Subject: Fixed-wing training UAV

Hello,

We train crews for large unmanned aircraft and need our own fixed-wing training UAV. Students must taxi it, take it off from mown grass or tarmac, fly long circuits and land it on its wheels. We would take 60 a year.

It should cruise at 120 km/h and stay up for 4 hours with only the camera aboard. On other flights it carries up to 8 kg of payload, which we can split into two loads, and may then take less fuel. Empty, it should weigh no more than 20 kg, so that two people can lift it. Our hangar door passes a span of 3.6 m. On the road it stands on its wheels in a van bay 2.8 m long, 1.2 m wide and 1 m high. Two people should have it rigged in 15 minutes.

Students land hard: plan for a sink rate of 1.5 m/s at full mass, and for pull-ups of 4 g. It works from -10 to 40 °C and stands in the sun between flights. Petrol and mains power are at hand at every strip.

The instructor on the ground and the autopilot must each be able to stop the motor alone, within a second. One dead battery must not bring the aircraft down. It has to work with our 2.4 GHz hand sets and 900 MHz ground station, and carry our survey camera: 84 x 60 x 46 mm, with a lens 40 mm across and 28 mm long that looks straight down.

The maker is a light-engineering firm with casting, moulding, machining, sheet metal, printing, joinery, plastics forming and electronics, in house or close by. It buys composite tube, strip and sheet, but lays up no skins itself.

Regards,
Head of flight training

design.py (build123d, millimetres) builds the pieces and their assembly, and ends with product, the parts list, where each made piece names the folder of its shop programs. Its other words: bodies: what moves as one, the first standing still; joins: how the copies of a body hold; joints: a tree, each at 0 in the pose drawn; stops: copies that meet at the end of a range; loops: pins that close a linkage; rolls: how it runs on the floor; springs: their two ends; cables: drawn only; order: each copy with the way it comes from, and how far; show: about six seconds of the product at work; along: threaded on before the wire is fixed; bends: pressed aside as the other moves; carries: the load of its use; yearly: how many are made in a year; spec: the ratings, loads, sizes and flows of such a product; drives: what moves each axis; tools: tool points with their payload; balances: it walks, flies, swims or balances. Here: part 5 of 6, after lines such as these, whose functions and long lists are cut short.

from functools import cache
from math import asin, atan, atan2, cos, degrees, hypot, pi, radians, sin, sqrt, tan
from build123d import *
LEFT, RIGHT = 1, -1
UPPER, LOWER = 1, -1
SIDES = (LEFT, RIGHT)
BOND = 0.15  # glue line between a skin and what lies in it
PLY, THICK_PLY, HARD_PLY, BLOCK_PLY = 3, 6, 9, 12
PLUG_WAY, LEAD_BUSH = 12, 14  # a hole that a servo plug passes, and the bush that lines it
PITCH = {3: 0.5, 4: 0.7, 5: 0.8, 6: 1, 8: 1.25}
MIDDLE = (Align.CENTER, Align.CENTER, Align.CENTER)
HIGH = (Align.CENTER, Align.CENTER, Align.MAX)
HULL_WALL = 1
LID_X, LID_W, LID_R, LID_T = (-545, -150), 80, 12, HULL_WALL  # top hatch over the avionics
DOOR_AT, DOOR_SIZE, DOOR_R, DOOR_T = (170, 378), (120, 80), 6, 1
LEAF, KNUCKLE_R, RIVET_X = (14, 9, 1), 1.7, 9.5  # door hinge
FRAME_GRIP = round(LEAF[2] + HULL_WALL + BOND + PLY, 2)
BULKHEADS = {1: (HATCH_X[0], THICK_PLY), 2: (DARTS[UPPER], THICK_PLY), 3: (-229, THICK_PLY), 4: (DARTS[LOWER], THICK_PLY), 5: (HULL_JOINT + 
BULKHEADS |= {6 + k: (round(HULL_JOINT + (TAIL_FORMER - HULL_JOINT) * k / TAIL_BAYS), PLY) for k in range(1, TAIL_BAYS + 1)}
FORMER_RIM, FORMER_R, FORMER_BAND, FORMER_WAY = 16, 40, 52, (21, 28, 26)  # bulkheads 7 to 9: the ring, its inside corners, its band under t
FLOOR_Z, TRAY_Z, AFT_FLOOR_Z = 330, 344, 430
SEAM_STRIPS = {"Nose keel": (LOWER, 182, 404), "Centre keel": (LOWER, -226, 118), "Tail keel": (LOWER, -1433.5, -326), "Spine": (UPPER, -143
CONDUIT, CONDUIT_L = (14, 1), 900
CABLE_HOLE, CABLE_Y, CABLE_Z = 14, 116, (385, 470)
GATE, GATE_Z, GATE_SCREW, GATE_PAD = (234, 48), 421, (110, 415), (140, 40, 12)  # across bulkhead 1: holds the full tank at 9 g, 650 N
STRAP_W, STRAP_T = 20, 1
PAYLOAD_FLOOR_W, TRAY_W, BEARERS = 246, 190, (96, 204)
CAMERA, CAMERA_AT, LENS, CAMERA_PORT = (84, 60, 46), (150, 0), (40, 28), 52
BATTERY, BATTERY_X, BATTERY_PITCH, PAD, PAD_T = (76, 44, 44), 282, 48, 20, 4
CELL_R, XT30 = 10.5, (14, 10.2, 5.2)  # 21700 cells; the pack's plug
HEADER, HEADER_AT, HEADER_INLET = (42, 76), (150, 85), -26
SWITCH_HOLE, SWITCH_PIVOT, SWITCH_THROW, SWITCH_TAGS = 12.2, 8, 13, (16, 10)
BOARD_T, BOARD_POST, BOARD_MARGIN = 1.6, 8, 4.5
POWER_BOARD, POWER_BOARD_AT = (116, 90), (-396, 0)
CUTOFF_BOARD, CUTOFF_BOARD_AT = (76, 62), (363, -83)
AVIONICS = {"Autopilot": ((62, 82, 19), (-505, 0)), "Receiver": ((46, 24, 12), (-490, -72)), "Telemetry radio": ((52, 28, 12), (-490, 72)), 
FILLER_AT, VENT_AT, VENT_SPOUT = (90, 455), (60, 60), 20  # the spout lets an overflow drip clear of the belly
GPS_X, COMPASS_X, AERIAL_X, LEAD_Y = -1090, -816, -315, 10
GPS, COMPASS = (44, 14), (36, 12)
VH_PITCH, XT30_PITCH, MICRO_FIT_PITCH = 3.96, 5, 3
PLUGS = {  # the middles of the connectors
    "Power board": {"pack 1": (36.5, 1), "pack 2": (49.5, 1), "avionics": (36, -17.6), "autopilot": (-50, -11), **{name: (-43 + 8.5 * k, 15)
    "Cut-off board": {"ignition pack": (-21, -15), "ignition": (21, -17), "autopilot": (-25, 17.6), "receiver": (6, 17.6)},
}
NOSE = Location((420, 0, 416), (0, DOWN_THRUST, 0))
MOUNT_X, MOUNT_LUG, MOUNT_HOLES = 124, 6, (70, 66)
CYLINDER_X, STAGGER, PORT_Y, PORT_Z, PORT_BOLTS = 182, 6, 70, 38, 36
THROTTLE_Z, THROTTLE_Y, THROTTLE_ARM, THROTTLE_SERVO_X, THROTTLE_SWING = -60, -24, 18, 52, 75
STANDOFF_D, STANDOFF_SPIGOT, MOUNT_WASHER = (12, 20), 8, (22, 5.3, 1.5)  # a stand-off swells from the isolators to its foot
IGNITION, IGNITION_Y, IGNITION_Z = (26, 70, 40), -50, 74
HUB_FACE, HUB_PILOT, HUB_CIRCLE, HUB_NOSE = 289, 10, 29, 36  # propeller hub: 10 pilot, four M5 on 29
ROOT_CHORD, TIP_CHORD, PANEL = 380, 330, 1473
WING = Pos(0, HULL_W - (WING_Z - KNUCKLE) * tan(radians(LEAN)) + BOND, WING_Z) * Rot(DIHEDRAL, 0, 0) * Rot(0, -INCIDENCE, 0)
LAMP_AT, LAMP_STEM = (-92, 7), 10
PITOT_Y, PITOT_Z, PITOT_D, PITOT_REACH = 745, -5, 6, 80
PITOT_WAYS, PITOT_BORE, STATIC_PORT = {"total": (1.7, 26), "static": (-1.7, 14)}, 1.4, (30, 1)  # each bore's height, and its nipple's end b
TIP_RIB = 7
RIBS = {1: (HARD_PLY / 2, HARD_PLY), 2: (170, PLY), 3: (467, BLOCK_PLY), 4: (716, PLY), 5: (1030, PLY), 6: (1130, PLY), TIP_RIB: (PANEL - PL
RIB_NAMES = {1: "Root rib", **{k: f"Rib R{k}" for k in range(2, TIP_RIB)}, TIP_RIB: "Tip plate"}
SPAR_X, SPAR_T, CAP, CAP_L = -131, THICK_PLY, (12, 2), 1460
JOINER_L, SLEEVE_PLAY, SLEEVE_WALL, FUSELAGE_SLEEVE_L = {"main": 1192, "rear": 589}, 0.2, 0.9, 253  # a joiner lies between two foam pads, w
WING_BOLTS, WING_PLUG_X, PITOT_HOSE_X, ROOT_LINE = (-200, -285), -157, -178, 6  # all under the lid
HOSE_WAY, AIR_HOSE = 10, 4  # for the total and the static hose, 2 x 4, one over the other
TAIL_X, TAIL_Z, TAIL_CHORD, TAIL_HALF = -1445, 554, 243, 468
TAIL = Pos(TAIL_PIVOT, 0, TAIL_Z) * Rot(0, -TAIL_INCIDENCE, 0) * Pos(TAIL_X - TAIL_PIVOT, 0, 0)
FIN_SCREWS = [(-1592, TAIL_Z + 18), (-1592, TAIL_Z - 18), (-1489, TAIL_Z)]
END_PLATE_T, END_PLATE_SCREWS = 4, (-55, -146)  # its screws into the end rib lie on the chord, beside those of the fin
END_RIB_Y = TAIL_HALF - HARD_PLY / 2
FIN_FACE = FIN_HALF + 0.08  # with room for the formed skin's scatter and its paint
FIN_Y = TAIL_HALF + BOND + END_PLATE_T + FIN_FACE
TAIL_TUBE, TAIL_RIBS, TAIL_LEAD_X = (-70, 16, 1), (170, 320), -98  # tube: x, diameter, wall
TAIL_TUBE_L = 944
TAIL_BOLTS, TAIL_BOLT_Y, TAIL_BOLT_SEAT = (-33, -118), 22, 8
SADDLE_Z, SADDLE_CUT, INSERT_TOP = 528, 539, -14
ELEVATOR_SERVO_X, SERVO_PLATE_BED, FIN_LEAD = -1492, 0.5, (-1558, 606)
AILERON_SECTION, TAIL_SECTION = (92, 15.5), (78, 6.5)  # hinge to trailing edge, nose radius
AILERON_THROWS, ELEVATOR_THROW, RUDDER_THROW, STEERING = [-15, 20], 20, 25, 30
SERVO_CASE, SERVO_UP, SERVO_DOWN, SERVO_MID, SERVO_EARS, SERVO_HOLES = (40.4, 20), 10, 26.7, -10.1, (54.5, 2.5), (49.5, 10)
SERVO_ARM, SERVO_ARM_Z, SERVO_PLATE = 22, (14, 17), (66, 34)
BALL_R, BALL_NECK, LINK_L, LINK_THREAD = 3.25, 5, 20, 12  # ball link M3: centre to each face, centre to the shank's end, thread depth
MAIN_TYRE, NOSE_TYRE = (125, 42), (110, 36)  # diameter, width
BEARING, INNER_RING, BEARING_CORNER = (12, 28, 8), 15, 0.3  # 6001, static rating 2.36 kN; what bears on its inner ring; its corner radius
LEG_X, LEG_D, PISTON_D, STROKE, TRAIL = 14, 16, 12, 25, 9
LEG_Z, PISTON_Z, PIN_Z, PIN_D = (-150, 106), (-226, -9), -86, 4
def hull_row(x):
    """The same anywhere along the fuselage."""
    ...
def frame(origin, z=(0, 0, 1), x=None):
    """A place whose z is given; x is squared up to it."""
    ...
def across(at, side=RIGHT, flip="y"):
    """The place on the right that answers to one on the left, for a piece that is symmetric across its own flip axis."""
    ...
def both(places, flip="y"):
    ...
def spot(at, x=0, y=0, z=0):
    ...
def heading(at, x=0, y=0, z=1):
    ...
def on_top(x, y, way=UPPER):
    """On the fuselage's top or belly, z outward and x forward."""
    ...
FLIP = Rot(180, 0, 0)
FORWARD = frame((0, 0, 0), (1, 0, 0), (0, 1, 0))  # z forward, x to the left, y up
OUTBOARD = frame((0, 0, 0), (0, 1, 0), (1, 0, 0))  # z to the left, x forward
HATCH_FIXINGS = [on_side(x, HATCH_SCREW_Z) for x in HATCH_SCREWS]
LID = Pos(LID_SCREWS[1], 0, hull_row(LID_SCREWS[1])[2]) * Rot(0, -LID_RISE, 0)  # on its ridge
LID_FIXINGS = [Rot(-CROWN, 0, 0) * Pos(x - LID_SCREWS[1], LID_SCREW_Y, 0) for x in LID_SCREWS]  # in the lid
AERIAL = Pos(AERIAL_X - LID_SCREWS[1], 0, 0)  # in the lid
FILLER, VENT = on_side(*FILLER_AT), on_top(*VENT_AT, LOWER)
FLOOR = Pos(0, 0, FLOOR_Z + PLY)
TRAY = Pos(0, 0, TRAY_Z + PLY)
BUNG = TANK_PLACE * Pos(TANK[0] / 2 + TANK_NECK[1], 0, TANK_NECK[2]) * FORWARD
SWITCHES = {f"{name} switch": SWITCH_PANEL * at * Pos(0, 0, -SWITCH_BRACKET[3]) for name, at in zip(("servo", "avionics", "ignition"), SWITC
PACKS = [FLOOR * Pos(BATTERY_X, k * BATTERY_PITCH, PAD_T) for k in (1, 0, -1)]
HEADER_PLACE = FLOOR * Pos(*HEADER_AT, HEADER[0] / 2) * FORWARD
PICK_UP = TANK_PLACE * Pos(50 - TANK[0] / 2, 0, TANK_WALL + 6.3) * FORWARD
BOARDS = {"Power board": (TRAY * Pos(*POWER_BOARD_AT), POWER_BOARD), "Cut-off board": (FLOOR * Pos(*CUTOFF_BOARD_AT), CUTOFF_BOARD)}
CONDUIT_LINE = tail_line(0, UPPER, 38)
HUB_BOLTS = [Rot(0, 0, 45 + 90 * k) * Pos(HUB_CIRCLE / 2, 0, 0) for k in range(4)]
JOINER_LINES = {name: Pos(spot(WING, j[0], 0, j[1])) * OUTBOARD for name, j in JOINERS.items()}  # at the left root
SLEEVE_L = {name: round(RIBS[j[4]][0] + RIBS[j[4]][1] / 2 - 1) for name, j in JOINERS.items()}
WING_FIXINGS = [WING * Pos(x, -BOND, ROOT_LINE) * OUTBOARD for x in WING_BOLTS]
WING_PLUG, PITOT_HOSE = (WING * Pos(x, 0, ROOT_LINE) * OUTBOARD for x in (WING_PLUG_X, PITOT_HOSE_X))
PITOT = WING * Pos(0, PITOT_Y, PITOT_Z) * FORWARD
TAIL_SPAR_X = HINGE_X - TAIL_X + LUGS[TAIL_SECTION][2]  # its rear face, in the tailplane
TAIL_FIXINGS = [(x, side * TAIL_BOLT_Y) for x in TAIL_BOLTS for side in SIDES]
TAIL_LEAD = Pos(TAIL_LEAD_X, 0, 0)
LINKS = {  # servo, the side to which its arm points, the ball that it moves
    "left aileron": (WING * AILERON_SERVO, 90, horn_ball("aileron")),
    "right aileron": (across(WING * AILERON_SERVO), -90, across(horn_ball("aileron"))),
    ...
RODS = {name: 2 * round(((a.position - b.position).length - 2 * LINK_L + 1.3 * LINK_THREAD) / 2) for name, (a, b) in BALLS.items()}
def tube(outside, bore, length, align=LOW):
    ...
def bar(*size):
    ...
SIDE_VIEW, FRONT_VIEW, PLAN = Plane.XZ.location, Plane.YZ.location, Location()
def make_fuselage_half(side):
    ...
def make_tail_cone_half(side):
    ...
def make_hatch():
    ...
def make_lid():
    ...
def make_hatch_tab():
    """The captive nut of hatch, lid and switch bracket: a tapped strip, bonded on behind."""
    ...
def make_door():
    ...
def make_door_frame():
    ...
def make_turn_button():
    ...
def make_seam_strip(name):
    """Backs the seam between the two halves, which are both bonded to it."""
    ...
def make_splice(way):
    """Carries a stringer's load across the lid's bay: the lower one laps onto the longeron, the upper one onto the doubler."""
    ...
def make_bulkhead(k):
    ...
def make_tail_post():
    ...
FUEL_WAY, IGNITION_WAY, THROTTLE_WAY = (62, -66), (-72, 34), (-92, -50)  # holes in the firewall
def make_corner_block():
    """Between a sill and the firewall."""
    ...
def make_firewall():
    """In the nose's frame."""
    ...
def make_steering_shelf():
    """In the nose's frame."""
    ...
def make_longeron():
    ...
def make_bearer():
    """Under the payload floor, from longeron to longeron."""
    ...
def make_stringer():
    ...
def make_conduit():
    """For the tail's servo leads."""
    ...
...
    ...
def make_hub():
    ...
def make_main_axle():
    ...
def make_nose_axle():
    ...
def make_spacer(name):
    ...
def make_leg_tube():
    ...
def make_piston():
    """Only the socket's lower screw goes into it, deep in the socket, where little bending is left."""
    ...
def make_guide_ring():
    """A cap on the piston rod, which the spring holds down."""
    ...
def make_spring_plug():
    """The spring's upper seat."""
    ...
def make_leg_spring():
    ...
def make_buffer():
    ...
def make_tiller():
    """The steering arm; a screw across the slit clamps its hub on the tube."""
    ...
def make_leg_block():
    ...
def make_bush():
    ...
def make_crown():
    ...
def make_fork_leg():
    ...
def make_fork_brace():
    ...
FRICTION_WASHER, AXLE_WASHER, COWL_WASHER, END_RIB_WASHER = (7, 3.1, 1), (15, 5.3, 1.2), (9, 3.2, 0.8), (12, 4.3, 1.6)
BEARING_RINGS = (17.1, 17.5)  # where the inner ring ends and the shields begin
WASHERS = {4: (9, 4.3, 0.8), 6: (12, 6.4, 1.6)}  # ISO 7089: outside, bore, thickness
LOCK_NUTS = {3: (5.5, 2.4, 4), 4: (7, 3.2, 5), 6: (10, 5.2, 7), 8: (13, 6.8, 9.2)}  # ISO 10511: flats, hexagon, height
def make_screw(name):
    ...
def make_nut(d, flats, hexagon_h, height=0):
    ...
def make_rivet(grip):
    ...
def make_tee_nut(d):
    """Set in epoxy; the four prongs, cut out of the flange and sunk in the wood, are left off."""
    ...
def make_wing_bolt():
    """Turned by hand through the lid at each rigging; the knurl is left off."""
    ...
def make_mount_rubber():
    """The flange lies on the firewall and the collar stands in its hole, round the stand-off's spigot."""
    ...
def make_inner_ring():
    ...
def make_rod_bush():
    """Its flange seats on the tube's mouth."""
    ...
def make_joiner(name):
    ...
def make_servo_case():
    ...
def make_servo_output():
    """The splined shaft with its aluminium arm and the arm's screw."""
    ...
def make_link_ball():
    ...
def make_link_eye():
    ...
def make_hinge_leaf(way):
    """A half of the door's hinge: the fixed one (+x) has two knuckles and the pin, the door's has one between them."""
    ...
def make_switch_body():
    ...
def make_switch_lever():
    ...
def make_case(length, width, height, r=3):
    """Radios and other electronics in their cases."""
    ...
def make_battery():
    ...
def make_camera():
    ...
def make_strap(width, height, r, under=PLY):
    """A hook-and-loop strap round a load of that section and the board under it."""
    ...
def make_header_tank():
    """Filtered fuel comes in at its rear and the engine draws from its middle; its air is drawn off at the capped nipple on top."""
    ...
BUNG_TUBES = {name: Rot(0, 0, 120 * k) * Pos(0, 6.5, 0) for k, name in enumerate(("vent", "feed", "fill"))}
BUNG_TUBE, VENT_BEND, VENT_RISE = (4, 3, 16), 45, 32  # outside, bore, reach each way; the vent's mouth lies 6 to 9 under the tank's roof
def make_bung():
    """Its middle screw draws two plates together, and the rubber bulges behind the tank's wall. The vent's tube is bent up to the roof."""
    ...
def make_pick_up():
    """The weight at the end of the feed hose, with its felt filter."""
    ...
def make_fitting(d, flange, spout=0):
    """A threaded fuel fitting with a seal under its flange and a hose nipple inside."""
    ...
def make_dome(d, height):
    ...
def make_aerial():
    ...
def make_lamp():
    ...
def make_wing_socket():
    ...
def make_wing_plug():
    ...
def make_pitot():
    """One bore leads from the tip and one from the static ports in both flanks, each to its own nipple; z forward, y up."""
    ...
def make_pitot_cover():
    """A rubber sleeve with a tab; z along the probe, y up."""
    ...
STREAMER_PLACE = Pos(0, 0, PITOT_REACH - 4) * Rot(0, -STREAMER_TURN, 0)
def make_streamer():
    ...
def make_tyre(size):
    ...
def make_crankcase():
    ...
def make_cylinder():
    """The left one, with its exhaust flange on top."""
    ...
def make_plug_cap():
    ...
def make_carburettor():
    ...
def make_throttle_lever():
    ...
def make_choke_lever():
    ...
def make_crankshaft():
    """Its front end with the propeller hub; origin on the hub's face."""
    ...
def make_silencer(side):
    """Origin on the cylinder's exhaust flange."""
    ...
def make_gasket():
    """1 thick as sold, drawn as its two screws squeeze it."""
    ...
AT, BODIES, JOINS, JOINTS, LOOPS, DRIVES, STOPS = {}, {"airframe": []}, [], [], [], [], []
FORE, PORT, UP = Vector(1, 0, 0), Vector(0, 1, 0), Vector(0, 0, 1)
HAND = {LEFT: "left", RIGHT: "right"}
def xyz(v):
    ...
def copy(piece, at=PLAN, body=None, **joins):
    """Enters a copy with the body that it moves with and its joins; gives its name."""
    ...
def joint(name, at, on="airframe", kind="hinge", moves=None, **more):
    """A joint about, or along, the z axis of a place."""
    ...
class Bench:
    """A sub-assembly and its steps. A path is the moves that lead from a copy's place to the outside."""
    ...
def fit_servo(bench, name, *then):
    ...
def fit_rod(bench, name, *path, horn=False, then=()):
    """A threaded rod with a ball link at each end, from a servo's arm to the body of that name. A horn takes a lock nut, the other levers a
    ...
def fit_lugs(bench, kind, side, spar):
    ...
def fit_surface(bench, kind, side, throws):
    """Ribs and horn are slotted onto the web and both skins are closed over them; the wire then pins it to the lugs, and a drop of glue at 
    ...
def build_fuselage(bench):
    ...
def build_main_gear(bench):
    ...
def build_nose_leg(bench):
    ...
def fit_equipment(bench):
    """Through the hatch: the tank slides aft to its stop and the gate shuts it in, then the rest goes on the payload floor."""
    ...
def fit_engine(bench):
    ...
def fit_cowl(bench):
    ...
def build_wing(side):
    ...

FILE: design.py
def fit_tail_end(bench, side, tube):
    """The end plate is bonded to its rib, and two screws from inside hold it against the fin's side load; both then go onto the tube. Gives the rib's name."""
    end, at = Bench(f"{HAND[side]} tail end"), TAIL * Pos(0, side * (TAIL_HALF + BOND + END_PLATE_T / 2), 0)
    rib = end.fit("Tail end rib", TAIL * Pos(0, side * END_RIB_Y, 0), glue=[tube])
    cover = end.fit("End plate", at, PORT * 30 * side, glue=[rib, tube])
    end.fit("Lead bush", at * TAIL_LEAD * OUTBOARD, PORT * 20 * side, glue=[cover])
    for x in END_PLATE_SCREWS:
        seat = across(TAIL * Pos(x, TAIL_HALF - HARD_PLY, 0) * OUTBOARD * FLIP, side)
        end.drive("End rib washer", seat)
        end.drive("End plate screw, nylon patch", seat * Pos(0, 0, END_RIB_WASHER[2]))
    bench.take(end, PORT * 40 * side)
    return rib


def build_tailplane():
    tail = Bench("tailplane")
    # The ribs go onto the tube dry; the spar's mortises place them, and they are then filleted with glue
    tube = tail.fit("Tail tube", TAIL * Pos(TAIL_TUBE[0], 0, 0) * OUTBOARD)
    ribs = [tail.fit("Tail rib" if y in TAIL_RIBS else "Tail centre rib", TAIL * Pos(0, side * y, 0), PORT * side * (TAIL_HALF - y + 20), glue=[tube]) for y in (TAIL_BOLT_Y, *TAIL_RIBS) for side in SIDES]
    ribs += [fit_tail_end(tail, side, tube) for side in SIDES]
    spar = tail.fit("Tail spar", TAIL * Pos(TAIL_SPAR_X, 0, 0), heading(TAIL, -30, 0, 0), glue=ribs)
    fit_lugs(tail, "elevator", LEFT, spar)
    nose = tail.fit("Tail nose", TAIL, FORE * 30, glue=ribs)
    for piece, way in (("Lower tailplane skin", LOWER), ("Tailplane skin", UPPER)):
        tail.fit(piece, TAIL, heading(TAIL) * 40 * way, glue=[*ribs, spar, nose])
    fit_surface(tail, "elevator", LEFT, [-ELEVATOR_THROW, ELEVATOR_THROW])
    return tail


def build_fin(side):
    fin, at = Bench(f"{HAND[side]} fin"), Pos(0, side * FIN_Y, 0)
    core = fin.fit("Fin frame", at)
    fit_lugs(fin, "rudder", side, core)
    outer = fin.fit(f"{HAND[side].capitalize()} outer fin skin", at, PORT * 30 * side, glue=[core])
    fin.fit(f"{HAND[side].capitalize()} inner fin skin", at, PORT * -30 * side, glue=[core, outer])
    name = fit_surface(fin, "rudder", side, [-RUDDER_THROW, RUDDER_THROW])
    fit_servo(fin, name)
    fit_rod(fin, name, horn=True)
    return fin


def rig(bench):
    """Tail and wings go on, and the covers last."""
    bench.take(build_tailplane(), UP * 80)
    for x, y in TAIL_FIXINGS:
        bench.drive("Tailplane screw, nylon patch", TAIL * Pos(x, y, TAIL_BOLT_SEAT))
    fit_rod(bench, "elevator", horn=True)
    for side in SIDES:
        bench.take(build_fin(side), PORT * 40 * side)
        for x, z in FIN_SCREWS:
            bench.drive("Fin screw, nylon patch", across(Pos(x, FIN_Y + FIN_FACE, z) * OUTBOARD, side))
    for name, at in JOINER_LINES.items():
        bench.fit(f"{name.capitalize()} joiner", Pos(0, -at.position.Y, 0) * at, PORT * (JOINER_L[name] / 2 + 140))
    for side in SIDES:
        bench.take(build_wing(side), PORT * 500 * side)
        for at in WING_FIXINGS:
            bench.drive("Wing bolt, nylon patch", across(at * Pos(0, 0, -HULL_WALL - BOND - PLY) * FLIP, side), UP * 100, travel=70)
        bench.fit("Wing plug", across(WING_PLUG, side), heading(across(WING_PLUG, side)) * -60, FORE * -15, UP * 100)
    bench.put([copy("Pitot cover", PITOT, "pitot cover"), copy("Streamer", PITOT * STREAMER_PLACE, "pitot cover")], heading(PITOT) * 60)
    joint("pitot cover", PITOT, kind="slide", range=[0, 60], loose=True)
    lid = Bench("lid")
    lid.fit("Lid", LID)
    lid.drive("Telemetry aerial", LID * AERIAL * Pos(0, 0, -0.06))
    lid.drive("Aerial nut", LID * AERIAL * Pos(0, 0, -LID_T - 0.11) * FLIP)
    bench.take(lid, UP * 40)
    for at in both(LID_FIXINGS):
        bench.drive("Cover screw, nylon patch", LID * at)
    tabs = []
    for at in both(HATCH_FIXINGS, "y"):
        tabs.append(bench.fit("Hatch tab", frame(spot(at, z=-HULL_WALL - 0.1), heading(at), UP), heading(at) * -10, UP * 80))
        bench.drive("Cover screw, nylon patch", at)
    bench.fit("Hatch", PLAN, UP * 60, glue=tabs)  # bonded to its tabs in place, so that their holes line up; it then comes off with four screws


AIRCRAFT = Bench("aircraft")
for stage in (build_fuselage, build_main_gear, build_nose_leg, fit_equipment, fit_engine, fit_cowl, rig):
    stage(AIRCRAFT)


# ---------------------------------------------------------------- cables and hoses

CABLES = []
CORE, HEAVY_CORE, SERVO_LEAD, HOSE = 2, 2.4, 2.6, 6  # 18 and 16 AWG; three of 22 AWG, twisted; 3 x 6


def lay(d, finish, *points):
    """Straight runs between the points, with round bends."""
    points, run = [Vector(p) for p in points], []
    for a, b, c in zip(points, points[1:], points[2:]):
        before, after = b - a, c - b
        cut = min(max(3.2 * d * tan(radians(before.get_angle(after)) / 2), d), 0.49 * before.length, 0.49 * after.length)
        run += [(b - before.normalized() * cut, before), (b + after.normalized() * cut, after)]
    run = [(points[0], points[1] - points[0]), *run, (points[-1], points[-1] - points[-2])]
    CABLES.append({"d": d, "finish": finish, "through": [["airframe", xyz(p), xyz(way.normalized())] for p, way in run]})


def within(at, *points, side=LEFT):
    """Points of a sub-assembly's frame, on either side of the aircraft."""
    return [Vector(p.X, side * p.Y, p.Z) for p in (spot(at, *point) for point in points)]


def plug(board, name, pin=0, rise=22):
    """Down onto a board's connector."""
    (x, y), pitch = PLUGS[board][name], {"pack 1": XT30_PITCH, "pack 2": XT30_PITCH, "ignition": MICRO_FIT_PITCH}.get(name, VH_PITCH)
    return within(BOARDS[board][0] * Pos(x, y - pin * pitch / 2, BOARD_POST + BOARD_T), (0, 0, rise), (0, 0, 5))


def loom(side, k, front=50, row=1):
    """Aft through the holes of bulkheads 1 to 4, the k-th of six in a ring; the upper row then drops past the aft floor."""
    y, z, x = side * CABLE_Y + 3.6 * cos(k * pi / 3), CABLE_Z[row] + 3.6 * sin(k * pi / 3), BULKHEADS[4][0] - 16 - 4 * k
    return [(front, y, z), (x, y, z), *(past_floor(side, x - 6) if row else [])]


def past_floor(side, x):
    """Down between the aft floor's edge and the side."""
    return [(x, side * (TRAY_W / 2 + 11), AFT_FLOOR_Z + dz) for dz in (18, -26)]


def conduit(k):
    """Forward through the conduit, the k-th of three."""
    x, y = 2.6 * cos((4 * k + 1) * pi / 6), 2.6 * sin((4 * k + 1) * pi / 6)
    return within(CONDUIT_LINE, (x, y, -CONDUIT_L / 2 - 14), (x, y, CONDUIT_L / 2 + 14))


def servo_lead(name, end):
    """Out of the case at the spline's end (1) or the other (-1)."""
    return within(LINKS[name][0] * Pos(SERVO_MID, 0, 5 - SERVO_DOWN), (end * SERVO_CASE[0] / 2, 0, 0), (end * (SERVO_CASE[0] / 2 + 16), 0, 0))


def socket(name, x=0, y=0, rise=20):
    """Down onto a connector in the top of one of the avionics."""
    size, at = AVIONICS[name]
    return within(TRAY * Pos(at[0] + x, at[1] + y, PAD_T + size[2]), (0, 0, rise), (0, 0, 0))


def wire_supply():
    def tag(name, pole, end, reach=20):
        x, y = end * SWITCH_TAGS[0] / 2, (pole - 0.5) * SWITCH_TAGS[1]
        return within(SWITCHES[f"{name} switch"], (x, y, -25), (x, y, -25 - reach))

    for k, pack in enumerate(PACKS):
        core, end = CORE if k == 2 else HEAVY_CORE, pack * Pos(-BATTERY[0] / 2 - XT30[0], 0, BATTERY[2] / 2)
        plus, minus = (within(end, (0, way * XT30_PITCH / 2, 0), (-reach, way * XT30_PITCH / 2, 0)) for way, reach in ((-1, 26 - 5 * k), (1, 14)))
        if k < 2:
            tag_in, tag_out, feed = tag("servo", k, -1, 22 - 6 * k), tag("servo", k, 1), tag("avionics", k, 1)
            lay(core, "red rubber", *plus, (plus[1].X, tag_in[1].Y + 4, plus[1].Z), (tag_in[1].X, tag_in[1].Y + 4, plus[1].Z), *tag_in[::-1])
            lay(CORE, "red rubber", *tag("servo", k, -1, 14 - 4 * k), *tag("avionics", k, -1, 14 - 4 * k)[::-1])
            lay(core, "red rubber", *tag_out, tag_out[1] + UP * (32 + 4 * k), *loom(RIGHT, 2 * k, 62, 0), *plug("Power board", f"pack {k + 1}", -1))
            lay(core, "black rubber", *minus, minus[1] + UP * 70, *loom(RIGHT, 2 * k + 1, 74, 0), *plug("Power board", f"pack {k + 1}", 1))
            lay(CORE, "red rubber", *feed, feed[1] + UP * (40 + 4 * k), *loom(RIGHT, 4 + k, 68, 0), *plug("Power board", "avionics", 2 * k - 1))
        else:
            # Pack 2 stands by: its lead dips from the avionics switch to the ignition switch's other pole, and its minus is joined to pack 3's
            dip, standby, twin = UP * -10, tag("avionics", 1, -1, 12), minus[0] + PORT * BATTERY_PITCH
            for pole, lead in enumerate((plus, [*standby, standby[1] + dip, tag("ignition", 1, -1, 12)[1] + dip])):
                tag_in, tag_out = tag("ignition", pole, -1, 12), tag("ignition", pole, 1, 12)
                lay(core, "red rubber", *lead, *tag_in[::-1])
                lay(core, "red rubber", *tag_out, tag_out[1] + UP * (18 + 4 * pole), *plug("Cut-off board", "ignition pack", 2 * pole, 55))
            lay(core, "black rubber", *minus, minus[1] + UP * 31, *plug("Cut-off board", "ignition pack", -2, 45))
            lay(core, "black rubber", twin, twin - FORE * 10, twin - FORE * 10 + dip, minus[0] - FORE * 10 + dip, minus[0] - FORE * 10, minus[0])
    for pin, colour in ((-1, "red"), (1, "black")):
        y, z = IGNITION_WAY[0] + 1.5 * pin, IGNITION_WAY[1]
        lay(CORE, f"{colour} rubber", *plug("Cut-off board", "ignition", pin, 50)[::-1], *within(NOSE, (-34, y, z), (14, y, z), (14, y, IGNITION_Z - IGNITION[2] / 2)))
    lay(SERVO_LEAD, "black rubber", *plug("Cut-off board", "autopilot", rise=70)[::-1], *loom(RIGHT, 1, 270), *plug("Power board", "cut-off", rise=34))
    lay(SERVO_LEAD, "black rubber", *plug("Cut-off board", "receiver", rise=30)[::-1], (330, -96, 400), *loom(RIGHT, 3, 250), *socket("Receiver", 12, rise=30))


def wire_nose():
    front, z = IGNITION[0], IGNITION_Z - IGNITION[2] / 2 + 5
    for side in SIDES:  # screened high-tension leads
        cap = CYLINDER_X + side * STAGGER - 20
        y = IGNITION_Y + side * 22
        lay(5, "stainless steel", *within(NOSE, (front, y, z), (front + 24, y, z), *[(60, 56, z)][:side == LEFT], (80, side * 100, 26), (120, side * 128, 0), (cap, side * 128, 0)))
    lay(SERVO_LEAD, "black rubber", *within(NOSE, (HUB_FACE - 34, 0, 25), (HUB_FACE - 34, 0, 42), (MOUNT_X, 0, z + 10), (70, IGNITION_Y, z + 10), (front, IGNITION_Y, z + 10)))  # Hall sensor
    y, z = THROTTLE_WAY
    lay(SERVO_LEAD, "black rubber", *servo_lead("throttle", -1), *within(NOSE, (12, y + 4, z), (-26, y, z), (-40, -CABLE_Y + 8, -20)), *loom(RIGHT, 5, 340), *plug("Power board", "throttle", rise=28))
    lay(SERVO_LEAD, "black rubber", *servo_lead("steering", -1), spot(NOSE, -98, CABLE_Y - 16, -20), *loom(LEFT, 0, 270), *plug("Power board", "steering"))
    top = FLOOR * Pos(CAMERA_AT[0], CAMERA_AT[1] + 18, CAMERA[2])
    lay(SERVO_LEAD, "black rubber", top.position, spot(top, z=30), (140, CABLE_Y - 8, 430), *loom(LEFT, 4, 116), *plug("Power board", "camera"))


def wire_wings():
    for side in SIDES:
        name, x, z = f"{HAND[side]} aileron", WING_PLUG_X, ROOT_LINE
        into = lambda dx: within(WING, (x + dx, 60, z), (x + dx, HARD_PLY + 7, z), side=side)
        start = servo_lead(name, -1)
        lay(SERVO_LEAD, "black rubber", *start, *within(WING, (x + 14, RIBS[5][0] + 28, z), (x + 2, RIBS[5][0] + 10, z), side=side), *into(2))
        for dz, colour in ((0.8, "red"), (-0.8, "black")):
            lamp = within(WING, (LAMP_AT[0], PANEL - 12, LAMP_AT[1] + dz), (LAMP_AT[0], 660, z + dz), (x - 4, 620, z + dz), side=side)
            lay(1.4, f"{colour} rubber", *lamp, *[p + UP * dz for p in into(-2)])
        inboard = within(WING_PLUG, (0, 0, -38), (0, 0, -62), side=side)
        lay(4, "black rubber", *inboard, (-185, side * 40, 546), (-290, side * 54, 546), (-290, side * 54, 402), *plug("Power board", f"{HAND[side]} wing", rise=45))
    for (dz, end), way in zip(PITOT_WAYS.values(), (1, -1)):  # total and static pressure; height, too, is read from the static hose
        z, y = ROOT_LINE + way * (AIR_HOSE / 2 + 0.2), 66 + 3 * way
        hose = within(WING, (SPAR_X - end, PITOT_Y, PITOT_Z + dz), (PITOT_HOSE_X, PITOT_Y, PITOT_Z + dz + way), (PITOT_HOSE_X, PITOT_Y - 20, z), (PITOT_HOSE_X, -60, z))
        lay(AIR_HOSE, "clear", *hose, (-205, y - 4, 546), (-290, y, 546), (-290, y, 396), *socket("Airspeed sensor", 5, 4 * way, 33))


def wire_tail():
    def forward(k):
        run = conduit(k)
        return [*run, (run[1].X, TRAY_W / 2 + 11, run[1].Z - 8 - 4 * k), *past_floor(LEFT, run[1].X + 4 * k)]

    start = servo_lead("elevator", 1)
    lay(SERVO_LEAD, "black rubber", *start, (start[1].X, 2, start[1].Z), *forward(2), *plug("Power board", "elevator", rise=44))
    (x, _, z), (lead_x, lead_z) = spot(TAIL * TAIL_LEAD), FIN_LEAD
    for k, side in enumerate(SIDES):
        start = servo_lead(f"{HAND[side]} rudder", 1)
        fin = within(PLAN, (lead_x, FIN_Y - 18, lead_z), (lead_x, FIN_Y + 1, lead_z), (x, FIN_Y + 1, z), (x, 2, z), (x, 2, SADDLE_Z - 9), side=side)
        lay(SERVO_LEAD, "black rubber", *start, *fin, *forward(k), *plug("Power board", f"{HAND[side]} rudder", rise=48))
    for k, x in enumerate((GPS_X, COMPASS_X)):
        dome, y = on_top(x, LEAD_Y), 28 + 6 * k
        ways = [(BULKHEADS[n][0] + dx, y, hull_row(BULKHEADS[n][0])[2] - FORMER_WAY[1]) for n in (8, 7)[k:] for dx in (-15, 15)]
        lay(3, "black rubber", spot(dome, z=0.2), spot(dome, z=-22), *ways, (-590, y, 400), *socket("Autopilot", -20, y, 30))


def wire_avionics():
    lay(5, "grey rubber", *plug("Power board", "autopilot", rise=38)[::-1], *socket("Autopilot", 22, rise=25))
    lay(SERVO_LEAD, "black rubber", *socket("Receiver", -12)[::-1], *socket("Autopilot", 3, -30))
    lay(SERVO_LEAD, "black rubber", *socket("Telemetry radio", -12)[::-1], *socket("Autopilot", 3, 30))
    lay(SERVO_LEAD, "black rubber", *socket("Airspeed sensor", -5, rise=30)[::-1], *socket("Autopilot", 22, 30, 24))
    lay(CORE, "copper", *socket("Telemetry radio", 16, rise=30)[::-1], *past_floor(LEFT, -450)[::-1], (-400, 100, 575), *within(LID * AERIAL, (0, 0, -40), (0, 0, -9)))


def lay_fuel():
    """The filler has a tube of its own into the tank, so all fuel passes the pick-up's filter on its way to the header tank. Every hose end has a spring clip, left off."""
    end = BUNG_TUBE[2]
    vent, feed, fill = (within(BUNG * at, (0, 0, -38), (0, 0, -end), (0, 0, end), (0, 0, reach)) for at, reach in zip(BUNG_TUBES.values(), (60, 36, 36)))
    back, front = (within(HEADER_PLACE, (0, 0, way * (HEADER[1] / 2 + 10)), (0, 0, way * (HEADER[1] / 2 + 32))) for way in (-1, 1))
    y, z = FUEL_WAY
    lay(HOSE, "yellow rubber", *within(PICK_UP, (0, 0, 16), (0, 0, 40)), *feed[:2])
    lay(HOSE, "yellow rubber", *feed[2:], (feed[3].X, feed[3].Y, 420), (back[1].X - 8, back[1].Y, 400), (back[1].X - 8, back[1].Y, back[1].Z), back[0])
    lay(HOSE, "yellow rubber", *front, (BATTERY_X + BATTERY[0] / 2 + 4, front[1].Y, front[1].Z), *within(NOSE, (-40, y, z), (CYLINDER_X - 8, y, z), (CYLINDER_X - 8, 29, -72)))
    lay(HOSE, "yellow rubber", *within(FILLER, (0, 0, -18), (0, 0, -45)), fill[3] + PORT * 30, *fill[:1:-1])
    lay(HOSE, "yellow rubber", *vent[2:], vent[3] - UP * 50, (vent[3].X, 20, 380), *within(VENT, (0, 0, -60), (0, 0, -18)))


for harness in (wire_supply, wire_nose, wire_wings, wire_tail, wire_avionics, lay_fuel):
    harness()


# ---------------------------------------------------------------- the product

if __name__ == "__main__":
    assembly = Compound(children=[
        *(AT["Left fuselage half"] * make_fuselage_half(LEFT)),  # Left fuselage half
        *(AT["Right fuselage half"] * make_fuselage_half(RIGHT)),  # Right fuselage half
        *(AT["Left tail cone half"] * make_tail_cone_half(LEFT)),  # Left tail cone half
        *(AT["Right tail cone half"] * make_tail_cone_half(RIGHT)),  # Right tail cone half
        *(AT["Hatch"] * make_hatch()),  # Hatch
        *(AT["Lid"] * make_lid()),  # Lid
        *(AT["Hatch tab"] * make_hatch_tab()),  # Hatch tab
        *(AT["Door"] * make_door()),  # Door
        *(AT["Door frame"] * make_door_frame()),  # Door frame
        *(AT["Turn button"] * make_turn_button()),  # Turn button
        *(AT["Firewall"] * make_firewall()),  # Firewall
        *(AT["Bulkhead F1"] * make_bulkhead(1)),  # Bulkhead F1
        *(AT["Bulkhead F2"] * make_bulkhead(2)),  # Bulkhead F2
        *(AT["Bulkhead F3"] * make_bulkhead(3)),  # Bulkhead F3
        *(AT["Bulkhead F4"] * make_bulkhead(4)),  # Bulkhead F4
        *(AT["Bulkhead F5"] * make_bulkhead(5)),  # Bulkhead F5
        *(AT["Bulkhead F6"] * make_bulkhead(6)),  # Bulkhead F6
        *(AT["Bulkhead F7"] * make_bulkhead(7)),  # Bulkhead F7
        *(AT["Bulkhead F8"] * make_bulkhead(8)),  # Bulkhead F8
        *(AT["Bulkhead F9"] * make_bulkhead(9)),  # Bulkhead F9
        *(AT["Bulkhead F10"] * make_bulkhead(10)),  # Bulkhead F10
        *(AT["Tail post"] * make_tail_post()),  # Tail post
        *(AT["Longeron"] * make_longeron()),  # Longeron
        *(AT["Bearer"] * make_bearer()),  # Bearer
        *(AT["Stringer"] * make_stringer()),  # Stringer
        *(AT["Lower splice"] * make_splice(LOWER)),  # Lower splice
        *(AT["Upper splice"] * make_splice(UPPER)),  # Upper splice
        *(AT["Nose keel"] * make_seam_strip("Nose keel")),  # Nose keel
        *(AT["Centre keel"] * make_seam_strip("Centre keel")),  # Centre keel
        *(AT["Tail keel"] * make_seam_strip("Tail keel")),  # Tail keel
        *(AT["Spine"] * make_seam_strip("Spine")),  # Spine
        *(AT["Deck strip"] * make_seam_strip("Deck strip")),  # Deck strip
        *(AT["Corner block"] * make_corner_block()),  # Corner block
        *(AT["Conduit"] * make_conduit()),  # Conduit
        *(AT["Doubler"] * make_doubler()),  # Doubler
        *(AT["Sill"] * make_sill()),  # Sill
        *(AT["Gear plate"] * make_gear_plate()),  # Gear plate
        *(AT["Tank floor"] * make_tank_floor()),  # Tank floor
        *(AT["Payload floor"] * make_payload_floor()),  # Payload floor
        *(AT["Aft floor"] * make_aft_floor()),  # Aft floor
        *(AT["Tank gate"] * make_tank_gate()),  # Tank gate
        *(AT["Gate pad"] * make_pad(*GATE_PAD)),  # Gate pad
        *(AT["Avionics tray"] * make_avionics_tray()),  # Avionics tray
        *(AT["Steering shelf"] * make_steering_shelf()),  # Steering shelf
        *(AT["Saddle"] * make_saddle()),  # Saddle
        *(AT["Main fuselage sleeve"] * make_sleeve("main", FUSELAGE_SLEEVE_L)),  # Main fuselage sleeve
        *(AT["Rear fuselage sleeve"] * make_sleeve("rear", FUSELAGE_SLEEVE_L)),  # Rear fuselage sleeve
        *(AT["Tank"] * make_tank()),  # Tank

        *(AT["Tank packing"] * make_tank_packing()),  # Tank packing
        *(AT["Switch bracket"] * make_switch_bracket()),  # Switch bracket
        *(AT["Battery pad"] * make_pad(*BATTERY[:2])),  # Battery pad
        *(AT["Damping pad"] * make_pad(PAD, PAD)),  # Damping pad
        *(AT["Power board"] * make_board(POWER_BOARD)),  # Power board
        *(AT["Cut-off board"] * make_board(CUTOFF_BOARD)),  # Cut-off board
        *(AT["Left upper cowl"] * make_cowl(UPPER, LEFT)),  # Left upper cowl
        *(AT["Right upper cowl"] * make_cowl(UPPER, RIGHT)),  # Right upper cowl
        *(AT["Left lower cowl"] * make_cowl(LOWER, LEFT)),  # Left lower cowl
        *(AT["Right lower cowl"] * make_cowl(LOWER, RIGHT)),  # Right lower cowl
        *(AT["Cowl tab"] * make_cowl_tab()),  # Cowl tab
        *(AT["Cowl nut"] * make_cowl_nut()),  # Cowl nut
        *(AT["Baffle"] * make_baffle()),  # Baffle
        *(AT["Throttle bracket"] * make_throttle_bracket()),  # Throttle bracket
        *(AT["Stand-off"] * make_standoff()),  # Stand-off
        *(AT["Engine plate"] * make_engine_plate()),  # Engine plate
        *(AT["Mount rubber"] * make_mount_rubber()),  # Mount rubber
        *(AT["Propeller"] * make_propeller()),  # Propeller
        *(AT["Spinner"] * make_spinner()),  # Spinner
        *(AT["Backplate"] * make_backplate()),  # Backplate
        *(AT["Propeller washer"] * make_propeller_washer()),  # Propeller washer
        *(AT["Left upper wing skin"] * make_wing_skin(UPPER, LEFT)),  # Left upper wing skin
        *(AT["Left lower wing skin"] * make_wing_skin(LOWER, LEFT)),  # Left lower wing skin
        *(AT["Right upper wing skin"] * make_wing_skin(UPPER, RIGHT)),  # Right upper wing skin
        *(AT["Right lower wing skin"] * make_wing_skin(LOWER, RIGHT)),  # Right lower wing skin
        *(AT["Main spar"] * make_main_spar()),  # Main spar
        *(AT["Rear spar"] * make_rear_spar()),  # Rear spar
        *(AT["Root rib"] * make_rib(1)),  # Root rib
        *(AT["Rib R2"] * make_rib(2)),  # Rib R2
        *(AT["Rib R3"] * make_rib(3)),  # Rib R3
        *(AT["Rib R4"] * make_rib(4)),  # Rib R4
        *(AT["Rib R5"] * make_rib(5)),  # Rib R5
        *(AT["Rib R6"] * make_rib(6)),  # Rib R6
        *(AT["Tip plate"] * make_rib(TIP_RIB)),  # Tip plate
        *(AT["Nose strip"] * make_nose_strip()),  # Nose strip
        *(AT["Sleeve cradle"] * make_cradle()),  # Sleeve cradle
        *(AT["Main wing sleeve"] * make_sleeve("main", SLEEVE_L["main"])),  # Main wing sleeve
        *(AT["Rear wing sleeve"] * make_sleeve("rear", SLEEVE_L["rear"])),  # Rear wing sleeve
        *(AT["Main joiner stop"] * make_joiner_stop("main")),  # Main joiner stop
        *(AT["Rear joiner stop"] * make_joiner_stop("rear")),  # Rear joiner stop
        *(AT["Main joiner pad"] * make_joiner_pad("main")),  # Main joiner pad
        *(AT["Rear joiner pad"] * make_joiner_pad("rear")),  # Rear joiner pad
        *(AT["Servo plate"] * make_servo_plate()),  # Servo plate
        *(AT["Servo bridge"] * make_servo_bridge()),  # Servo bridge
        *(AT["Left aileron skin"] * make_surface_skin("aileron", LOWER, LEFT)),  # Left aileron skin
        *(AT["Right aileron skin"] * make_surface_skin("aileron", LOWER, RIGHT)),  # Right aileron skin
        *(AT["Elevator skin"] * make_surface_skin("elevator", LOWER)),  # Elevator skin
        *(AT["Left rudder skin"] * make_surface_skin("rudder", LOWER, LEFT)),  # Left rudder skin
        *(AT["Right rudder skin"] * make_surface_skin("rudder", LOWER, RIGHT)),  # Right rudder skin
        *(AT["Aileron upper skin"] * make_surface_skin("aileron", UPPER)),  # Aileron upper skin
        *(AT["Elevator upper skin"] * make_surface_skin("elevator", UPPER)),  # Elevator upper skin
        *(AT["Left rudder inner skin"] * make_surface_skin("rudder", UPPER, LEFT)),  # Left rudder inner skin
        *(AT["Right rudder inner skin"] * make_surface_skin("rudder", UPPER, RIGHT)),  # Right rudder inner skin
        *(AT["Aileron web"] * make_surface_web("aileron")),  # Aileron web
        *(AT["Elevator web"] * make_surface_web("elevator")),  # Elevator web
        *(AT["Rudder web"] * make_surface_web("rudder")),  # Rudder web
        *(AT["Aileron rib"] * make_surface_rib(AILERON_SECTION)),  # Aileron rib
        *(AT["Tail surface rib"] * make_surface_rib(TAIL_SECTION)),  # Tail surface rib
        *(AT["Aileron horn"] * make_horn(AILERON_SECTION)),  # Aileron horn
        *(AT["Tail horn"] * make_horn(TAIL_SECTION)),  # Tail horn
        *(AT["Aileron lug"] * make_lug(AILERON_SECTION)),  # Aileron lug
        *(AT["Tail lug"] * make_lug(TAIL_SECTION)),  # Tail lug
        *(AT["Aileron wire"] * make_hinge_wire("aileron")),  # Aileron wire
        *(AT["Elevator wire"] * make_hinge_wire("elevator")),  # Elevator wire
        *(AT["Rudder wire"] * make_hinge_wire("rudder")),  # Rudder wire
        *(AT["Tailplane skin"] * make_tailplane_skin(UPPER)),  # Tailplane skin
        *(AT["Lower tailplane skin"] * make_tailplane_skin(LOWER)),  # Lower tailplane skin
        *(AT["Tail nose"] * make_tail_nose()),  # Tail nose
        *(AT["Tail rib"] * make_tail_rib()),  # Tail rib
        *(AT["Tail centre rib"] * make_tail_rib(centre=True)),  # Tail centre rib
        *(AT["Tail end rib"] * make_tail_rib(end=True)),  # Tail end rib
        *(AT["Tail spar"] * make_tail_spar()),  # Tail spar
        *(AT["End plate"] * make_end_plate()),  # End plate
        *(AT["Fin frame"] * make_fin_frame()),  # Fin frame
        *(AT["Left outer fin skin"] * make_fin_skin(LEFT, LEFT)),  # Left outer fin skin
        *(AT["Left inner fin skin"] * make_fin_skin(RIGHT, LEFT)),  # Left inner fin skin
        *(AT["Right outer fin skin"] * make_fin_skin(LEFT, RIGHT)),  # Right outer fin skin
        *(AT["Right inner fin skin"] * make_fin_skin(RIGHT, RIGHT)),  # Right inner fin skin
        *(AT["Main bow"] * make_bow()),  # Main bow
        *(AT["Main axle"] * make_main_axle()),  # Main axle
        *(AT["Wheel hub"] * make_hub()),  # Wheel hub
        *(AT["Bearing spacer"] * make_spacer("bearing")),  # Bearing spacer
        *(AT["Fork spacer"] * make_spacer("fork")),  # Fork spacer
        *(AT["Nose axle"] * make_nose_axle()),  # Nose axle
        *(AT["Leg block"] * make_leg_block()),  # Leg block
        *(AT["Leg bush"] * make_bush()),  # Leg bush
        *(AT["Leg tube"] * make_leg_tube()),  # Leg tube
        *(AT["Piston rod"] * make_piston()),  # Piston rod
        *(AT["Guide ring"] * make_guide_ring()),  # Guide ring
        *(AT["Leg spring"] * make_leg_spring()),  # Leg spring
        *(AT["Leg buffer"] * make_buffer()),  # Leg buffer
        *(AT["Spring plug"] * make_spring_plug()),  # Spring plug
        *(AT["Tiller"] * make_tiller()),  # Tiller
        *(AT["Crown"] * make_crown()),  # Crown
        *(AT["Fork leg"] * make_fork_leg()),  # Fork leg
        *(AT["Fork brace"] * make_fork_brace()),  # Fork brace
        *(AT["Main joiner"] * make_joiner("main")),  # Main joiner
        *(AT["Rear joiner"] * make_joiner("rear")),  # Rear joiner
        *(AT["Tail tube"] * tube(TAIL_TUBE[1], TAIL_TUBE[1] - 2 * TAIL_TUBE[2], TAIL_TUBE_L, MIDDLE)),  # Tail tube
        *(AT["Spar cap"] * bar(*CAP, CAP_L)),  # Spar cap
        *(AT["Crankcase"] * make_crankcase()),  # Crankcase
        *(AT["Crankshaft"] * make_crankshaft()),  # Crankshaft
        *(AT["Cylinder"] * make_cylinder()),  # Cylinder
        *(AT["Plug cap"] * make_plug_cap()),  # Plug cap
        *(AT["Carburettor"] * make_carburettor()),  # Carburettor
        *(AT["Throttle lever"] * make_throttle_lever()),  # Throttle lever
        *(AT["Choke lever"] * make_choke_lever()),  # Choke lever
        *(AT["Left silencer"] * make_silencer(LEFT)),  # Left silencer
        *(AT["Right silencer"] * make_silencer(RIGHT)),  # Right silencer
        *(AT["Exhaust gasket"] * make_gasket()),  # Exhaust gasket
        *(AT["Ignition unit"] * make_case(*IGNITION[::-1], 1)),  # Ignition unit
        *(AT["Servo case"] * make_servo_case()),  # Servo case
        *(AT["Servo output"] * make_servo_output()),  # Servo output
        *(AT["Link eye"] * make_link_eye()),  # Link eye
        *(AT["Link ball"] * make_link_ball()),  # Link ball
        *(AT["Short rod"] * tube(3, 0, RODS["steering"], HIGH)),  # Short rod
        *(AT["Elevator rod"] * tube(3, 0, RODS["elevator"], HIGH)),  # Elevator rod
        *(AT["Throttle rod"] * tube(3, 0, RODS["throttle"], HIGH)),  # Throttle rod
        *(AT["Main tyre"] * make_tyre(MAIN_TYRE)),  # Main tyre
        *(AT["Nose tyre"] * make_tyre(NOSE_TYRE)),  # Nose tyre
        *(AT["Bearing outer ring"] * tube(BEARING[1], BEARING_RINGS[1], BEARING[2])),  # Bearing outer ring
        *(AT["Bearing inner ring"] * make_inner_ring()),  # Bearing inner ring
        *(AT["Rod bush"] * make_rod_bush()),  # Rod bush
        *(AT["Fixed hinge leaf"] * make_hinge_leaf(1)),  # Fixed hinge leaf
        *(AT["Door hinge leaf"] * make_hinge_leaf(-1)),  # Door hinge leaf
        *(AT["Switch body"] * make_switch_body()),  # Switch body
        *(AT["Switch lever"] * make_switch_lever()),  # Switch lever
        *(AT["Battery"] * make_battery()),  # Battery
        *(AT["Camera"] * make_camera()),  # Camera
        *(AT["Autopilot"] * make_case(*AVIONICS["Autopilot"][0])),  # Autopilot
        *(AT["Receiver"] * make_case(*AVIONICS["Receiver"][0])),  # Receiver
        *(AT["Telemetry radio"] * make_case(*AVIONICS["Telemetry radio"][0])),  # Telemetry radio
        *(AT["Airspeed sensor"] * make_case(*AVIONICS["Airspeed sensor"][0])),  # Airspeed sensor
        *(AT["GPS aerial"] * make_dome(*GPS)),  # GPS aerial
        *(AT["Compass"] * make_dome(*COMPASS)),  # Compass
        *(AT["Telemetry aerial"] * make_aerial()),  # Telemetry aerial
        *(AT["Tip lamp"] * make_lamp()),  # Tip lamp
        *(AT["Wing socket"] * make_wing_socket()),  # Wing socket
        *(AT["Wing plug"] * make_wing_plug()),  # Wing plug
        *(AT["Pitot probe"] * make_pitot()),  # Pitot probe
        *(AT["Pitot cover"] * make_pitot_cover()),  # Pitot cover
        *(AT["Streamer"] * make_streamer()),  # Streamer
        *(AT["Header tank"] * make_header_tank()),  # Header tank
        *(AT["Bung"] * make_bung()),  # Bung
        *(AT["Pick-up"] * make_pick_up()),  # Pick-up
        *(AT["Filler"] * make_fitting(10, 16)),  # Filler
        *(AT["Vent"] * make_fitting(6, 12, VENT_SPOUT)),  # Vent
        *(AT["Header strap"] * make_strap(HEADER[0], HEADER[0], HEADER[0] / 2 - 0.1)),  # Header strap
        *(AT["Camera strap"] * make_strap(*CAMERA[1:], 1.5)),  # Camera strap
        *(AT["Battery strap"] * make_strap(BATTERY[1], PAD_T + BATTERY[2], CELL_R)),  # Battery strap
        *(AT["Ignition strap"] * make_strap(IGNITION[1], IGNITION[0], 1.5, HARD_PLY)),  # Ignition strap
        *(AT["Cover screw, nylon patch"] * make_screw("Cover screw, nylon patch")),  # Cover screw, nylon patch
        *(AT["Bracket screw, nylon patch"] * make_screw("Bracket screw, nylon patch")),  # Bracket screw, nylon patch
        *(AT["Cowl screw, nylon patch"] * make_screw("Cowl screw, nylon patch")),  # Cowl screw, nylon patch
        *(AT["Button screw"] * make_screw("Button screw")),  # Button screw
        *(AT["Ball screw, thread lock"] * make_screw("Ball screw, thread lock")),  # Ball screw, thread lock
        *(AT["Horn screw"] * make_screw("Horn screw")),  # Horn screw
        *(AT["Leg screw, thread lock"] * make_screw("Leg screw, thread lock")),  # Leg screw, thread lock
        *(AT["Block screw"] * make_screw("Block screw")),  # Block screw
        *(AT["Fin screw, nylon patch"] * make_screw("Fin screw, nylon patch")),  # Fin screw, nylon patch
        *(AT["Tailplane screw, nylon patch"] * make_screw("Tailplane screw, nylon patch")),  # Tailplane screw, nylon patch
        *(AT["Spinner screw, thread lock"] * make_screw("Spinner screw, thread lock")),  # Spinner screw, thread lock
        *(AT["Main axle screw, thread lock"] * make_screw("Main axle screw, thread lock")),  # Main axle screw, thread lock
        *(AT["Nose axle screw, thread lock"] * make_screw("Nose axle screw, thread lock")),  # Nose axle screw, thread lock
        *(AT["Mount screw, thread lock"] * make_screw("Mount screw, thread lock")),  # Mount screw, thread lock
        *(AT["Engine screw, thread lock"] * make_screw("Engine screw, thread lock")),  # Engine screw, thread lock
        *(AT["Silencer screw, thread lock"] * make_screw("Silencer screw, thread lock")),  # Silencer screw, thread lock
        *(AT["Propeller screw, thread lock"] * make_screw("Propeller screw, thread lock")),  # Propeller screw, thread lock
        *(AT["Bow screw, thread lock"] * make_screw("Bow screw, thread lock")),  # Bow screw, thread lock
        *(AT["Wing bolt, nylon patch"] * make_wing_bolt()),  # Wing bolt, nylon patch
        *(AT["Gate screw, nylon patch"] * make_screw("Gate screw, nylon patch")),  # Gate screw, nylon patch
        *(AT["Tiller screw, thread lock"] * make_screw("Tiller screw, thread lock")),  # Tiller screw, thread lock
        *(AT["Socket screw, thread lock"] * make_screw("Socket screw, thread lock")),  # Socket screw, thread lock
        *(AT["Plug screw, thread lock"] * make_screw("Plug screw, thread lock")),  # Plug screw, thread lock
        *(AT["Servo screw"] * make_screw("Servo screw")),  # Servo screw
        *(AT["End plate screw, nylon patch"] * make_screw("End plate screw, nylon patch")),  # End plate screw, nylon patch
        *(AT["Lock nut M3"] * make_nut(3, *LOCK_NUTS[3])),  # Lock nut M3
        *(AT["Lock nut M4"] * make_nut(4, *LOCK_NUTS[4])),  # Lock nut M4
        *(AT["Lock nut M6"] * make_nut(6, *LOCK_NUTS[6])),  # Lock nut M6
        *(AT["Lock nut M8"] * make_nut(8, *LOCK_NUTS[8])),  # Lock nut M8
        *(AT["Switch nut"] * make_nut(12, 14, 2.5)),  # Switch nut
        *(AT["Lamp nut"] * make_nut(LAMP_STEM, 14, 3)),  # Lamp nut
        *(AT["Filler nut, nylon patch"] * make_nut(10, 14, 3)),  # Filler nut, nylon patch
        *(AT["Vent nut, nylon patch"] * make_nut(6, 10, 3.2)),  # Vent nut, nylon patch
        *(AT["Aerial nut"] * make_nut(6.35, 8, 2)),  # Aerial nut
        *(AT["Board post"] * make_nut(3, 5.5, BOARD_POST)),  # Board post
        *(AT["Tee nut"] * make_tee_nut(6)),  # Tee nut
        *(AT["Gate nut"] * make_tee_nut(4)),  # Gate nut
        *(AT["Insert M4"] * tube(5, 4, 8, HIGH)),  # Insert M4
        *(AT["Friction washer"] * tube(*FRICTION_WASHER)),  # Friction washer
        *(AT["Lead bush"] * tube(LEAD_BUSH - 0.1, PLUG_WAY, END_PLATE_T, MIDDLE)),  # Lead bush
        *(AT["Rod nut"] * make_nut(3, *LOCK_NUTS[3][:2])),  # Rod nut
        *(AT["Washer M4"] * tube(*WASHERS[4])),  # Washer M4
        *(AT["Axle washer"] * tube(*AXLE_WASHER)),  # Axle washer
        *(AT["Washer M6"] * tube(*WASHERS[6])),  # Washer M6
        *(AT["Mount washer"] * tube(*MOUNT_WASHER)),  # Mount washer
        *(AT["Cowl washer"] * tube(*COWL_WASHER)),  # Cowl washer
        *(AT["End rib washer"] * tube(*END_RIB_WASHER)),  # End rib washer
        *(AT["Guide pin"] * tube(PIN_D, 0, LEG_D)),  # Guide pin
        *(AT["Frame rivet"] * make_rivet(FRAME_GRIP)),  # Frame rivet
        *(AT["Door rivet"] * make_rivet(LEAF[2] + DOOR_T)),  # Door rivet
    ])


def made(material, finish, *names, **more):
    return {name: {"folder": name.lower().replace(" ", "_").replace("-", "_"), "material": material, "finish": finish, **more} for name in names}


def bought(what, finish, material, grams, *threads, **more):
    return {"bought": what, "finish": finish, "material": material, "grams": grams, **({"threads": list(threads)} if threads else {}), **more}


def thread(male, d, start, end, pitch=None, at=PLAN):
    """Along the z axis of a place in the piece."""
    return {"male": male, "d": d, "pitch": pitch or PITCH[d], "from": xyz(spot(at, z=start)), "to": xyz(spot(at, z=end))}


def strap(length):
    return bought(f"rubber-lined hook-and-loop strap {STRAP_W} x {length}", "black fabric", "fabric", length // 50)


PAINT, ALUMINIUM = "#c5d0e0 paint", "aluminium 6061-T6"
ENGINE = "aircraft motor: opposed twin two-stroke petrol engine 60 cc, 4.5 kW at 8500 rpm"
SERVO = "hobby servo standard 65 g, digital, 7.4 V 4 A, 3.2 N m, with 22 mm arm"
BALL_LINK, HINGE, SWITCH = "ball link M3", "pinned nylon flap hinge 28 x 9", "sealed toggle switch, two poles, on-off 12 V 20 A, M12 bush"
HANDS = ("Left", "Right")
PIECES = {
    **made("plywood", PAINT, "Lid", *[f"{hand} {part} half" for hand in HANDS for part in ("fuselage", "tail cone")]),
    **made("ABS", PAINT, "Hatch", "Door", "Elevator skin", "Elevator upper skin", "Aileron upper skin"),
    **made("ABS", "white plastic", "Aileron web", "Elevator web", "Rudder web"),
    **made("PA12", PAINT, *[f"{hand} {way} cowl" for hand in HANDS for way in ("upper", "lower")]),
    **made("ABS", PAINT, *[f"{hand} {part}" for hand in HANDS for part in ("aileron skin", "rudder skin", "rudder inner skin", "outer fin skin", "inner fin skin")]),
    **made("plywood", "birch", "Firewall", *[f"Bulkhead F{k}" for k in BULKHEADS], "Doubler", "Sill", "Gear plate", "Tank floor", "Payload floor", "Avionics tray", "Steering shelf", "Door frame", "Baffle"),
    **made("plywood", "birch", "Lower splice", "Upper splice", *SEAM_STRIPS, "Aft floor", "Tank gate", "Throttle bracket", "Servo bridge"),
    **made("plywood", PAINT, *[f"{hand} {way} wing skin" for hand in HANDS for way in ("upper", "lower")]),
    **made("plywood", "birch", "Main spar", *[RIB_NAMES[k] for k in range(1, TIP_RIB)], "Main joiner stop", "Rear joiner stop", "Servo plate", "Tail rib", "Tail centre rib", "Fin frame"),
    **made("plywood", PAINT, "Tailplane skin", "Lower tailplane skin", "Tip plate", "Tail post", "Rear spar", "Tail spar", "Aileron rib", "Tail surface rib"),
    **made("spruce", "spruce", "Longeron", "Bearer", "Stringer", "Corner block", "Nose strip", "Sleeve cradle"),
    **made("spruce", PAINT, "Tail nose"),
    **made("beech", "#e2a55e paint", "Propeller"),
    **made("phenolic laminate", "#6b4a2b plastic", "Main fuselage sleeve", "Rear fuselage sleeve", "Main wing sleeve", "Rear wing sleeve", "Aileron lug", "Tail lug"),
    **made("phenolic laminate", "black plastic", "Aileron horn", "Tail horn"),
    **made("acetal (POM)", "white plastic", "Turn button", "Leg bush", "Guide ring"),
    **made("PVC", "grey plastic", "Conduit"),
    **made("PA12", "white plastic", "Saddle"),
    **made("HDPE", "white plastic", "Tank"),
    **made("foam", "black foam", "Battery pad", "Damping pad", "Gate pad", "Tank packing", "Main joiner pad", "Rear joiner pad"),
    **made("rubber NBR", "black rubber", "Leg buffer"),
    **made("FR4", "green plastic", "Power board", "Cut-off board"),
    **made("aluminium 5052-H32", "aluminium", "Switch bracket"),
    **made(ALUMINIUM, "aluminium", "Hatch tab", "Cowl tab", "Stand-off", "Spinner", "Backplate", "Propeller washer", "End plate", "Bearing spacer", "Fork spacer", "Leg block", "Spring plug", "Tiller", "Crown", "Fork brace", "Wheel hub"),
    **made("aluminium 7075-T6", "white paint", "Main bow"),
    **made("aluminium 7075-T6", "black anodised aluminium", "Leg tube"),
    **made("alloy steel 42CrMo4", "blackened steel", "Piston rod"),
    **made("alloy steel 42CrMo4", "nickel", "Fork leg"),
    **made("alloy steel 42CrMo4", "nickel", "Main axle"),
    **made("aluminium 7075-T6", "aluminium", "Nose axle"),
    **made("brass C360", "brass", "Cowl nut"),
    **made("stainless steel 304", "stainless steel", "Aileron wire", "Elevator wire", "Rudder wire"),
    **made("spring steel", "steel", "Leg spring"),
    **made("plywood", "birch", "Tail end rib"),
    **made(ALUMINIUM, "aluminium", "Engine plate"),
    "Main joiner": bought(f"carbon tube 35 x 31, {JOINER_L['main']} long", "black plastic", "carbon fibre", 380),
    "Rear joiner": bought(f"carbon tube 16 x 14, {JOINER_L['rear']} long", "black plastic", "carbon fibre", 42),
    "Tail tube": bought(f"carbon tube 16 x 14, {TAIL_TUBE_L} long", "black plastic", "carbon fibre", 69),
    "Spar cap": bought(f"pultruded carbon strip 12 x 2, {CAP_L} long", "black plastic", "carbon fibre", 54),
    "Crankcase": bought(ENGINE, "aluminium", "aluminium", 620),
    "Crankshaft": bought(ENGINE, "steel", "steel", 380, thread(False, 4, HUB_NOSE, HUB_NOSE - 14), *[thread(False, 5, 0, -15, at=at) for at in HUB_BOLTS]),
    "Cylinder": bought(ENGINE, "#303030 paint", "aluminium", 265, *[thread(False, 5, PORT_Z, PORT_Z - 12, at=Pos(way * PORT_BOLTS / 2, PORT_Y)) for way in (-1, 1)]),
    "Plug cap": bought(ENGINE, "stainless steel", "steel", 20),
    "Carburettor": bought(ENGINE, "aluminium", "aluminium", 115),
    "Throttle lever": bought(ENGINE, "brass", "brass", 10, thread(False, 3, 0, -3, at=Pos(THROTTLE_ARM, 0))),
    "Choke lever": bought(ENGINE, "brass", "brass", 6),
    **{f"{hand} silencer": bought(f"{hand.lower()} silencer of the 60 cc twin", "black paint", "aluminium", 130) for hand in HANDS},
    "Exhaust gasket": bought("exhaust gasket of the 60 cc twin", "grey paint", "graphite", 1),
    "Ignition unit": bought("twin capacitor ignition 4.8 to 8.4 V, 1.1 A", "aluminium", "aluminium", 150),
    "Servo case": bought(SERVO, "black plastic", "PA6-GF30", 60),
    "Servo output": bought(SERVO, "black anodised aluminium", "aluminium", 5, thread(False, 3, *SERVO_ARM_Z[::-1], at=Pos(SERVO_ARM, 0))),
    "Link eye": bought(BALL_LINK, "black plastic", "PA6-GF30", 0.7, thread(False, 3, LINK_L, LINK_L - LINK_THREAD, at=FORWARD)),
    "Link ball": bought(BALL_LINK, "brass", "brass", 1.2),
    **{piece: {"bought": f"ROD M3x{RODS[name]}"} for piece, name in (("Short rod", "steering"), ("Elevator rod", "elevator"), ("Throttle rod", "throttle"))},
    "Main tyre": bought("foam-cored rubber tyre 125 x 42", "black rubber", "rubber", 125),
    "Nose tyre": bought("foam-cored rubber tyre 110 x 36", "black rubber", "rubber", 80),
    "Bearing outer ring": {"bought": "BEARING 6001"},
    "Bearing inner ring": {"bought": "BEARING 6001"},
    "Rod bush": bought("flanged composite bush 12 x 14 x 12, flange 20", "tin-plated steel", "mild steel strip with sintered bronze and PTFE lining", 4.88),
    "Fixed hinge leaf": bought(HINGE, "#8890a0 plastic", "PA6", 0.3),
    "Door hinge leaf": bought(HINGE, "#8890a0 plastic", "PA6", 0.2),
    "Switch body": bought(SWITCH, "black plastic", "bakelite", 24, thread(True, 12, 0, 12, 0.75)),
    "Switch lever": bought(SWITCH, "chrome", "brass", 2.5),
    "Battery": bought("lithium-ion battery pack 2S2P 7.4 V 9.6 Ah, 20 A, with protection board, thermistor and XT30 plug", "blue plastic", "PVC", 300),
    "Camera": bought("survey camera, one-inch sensor, 5 V 3 W", "black plastic", "aluminium", 280),
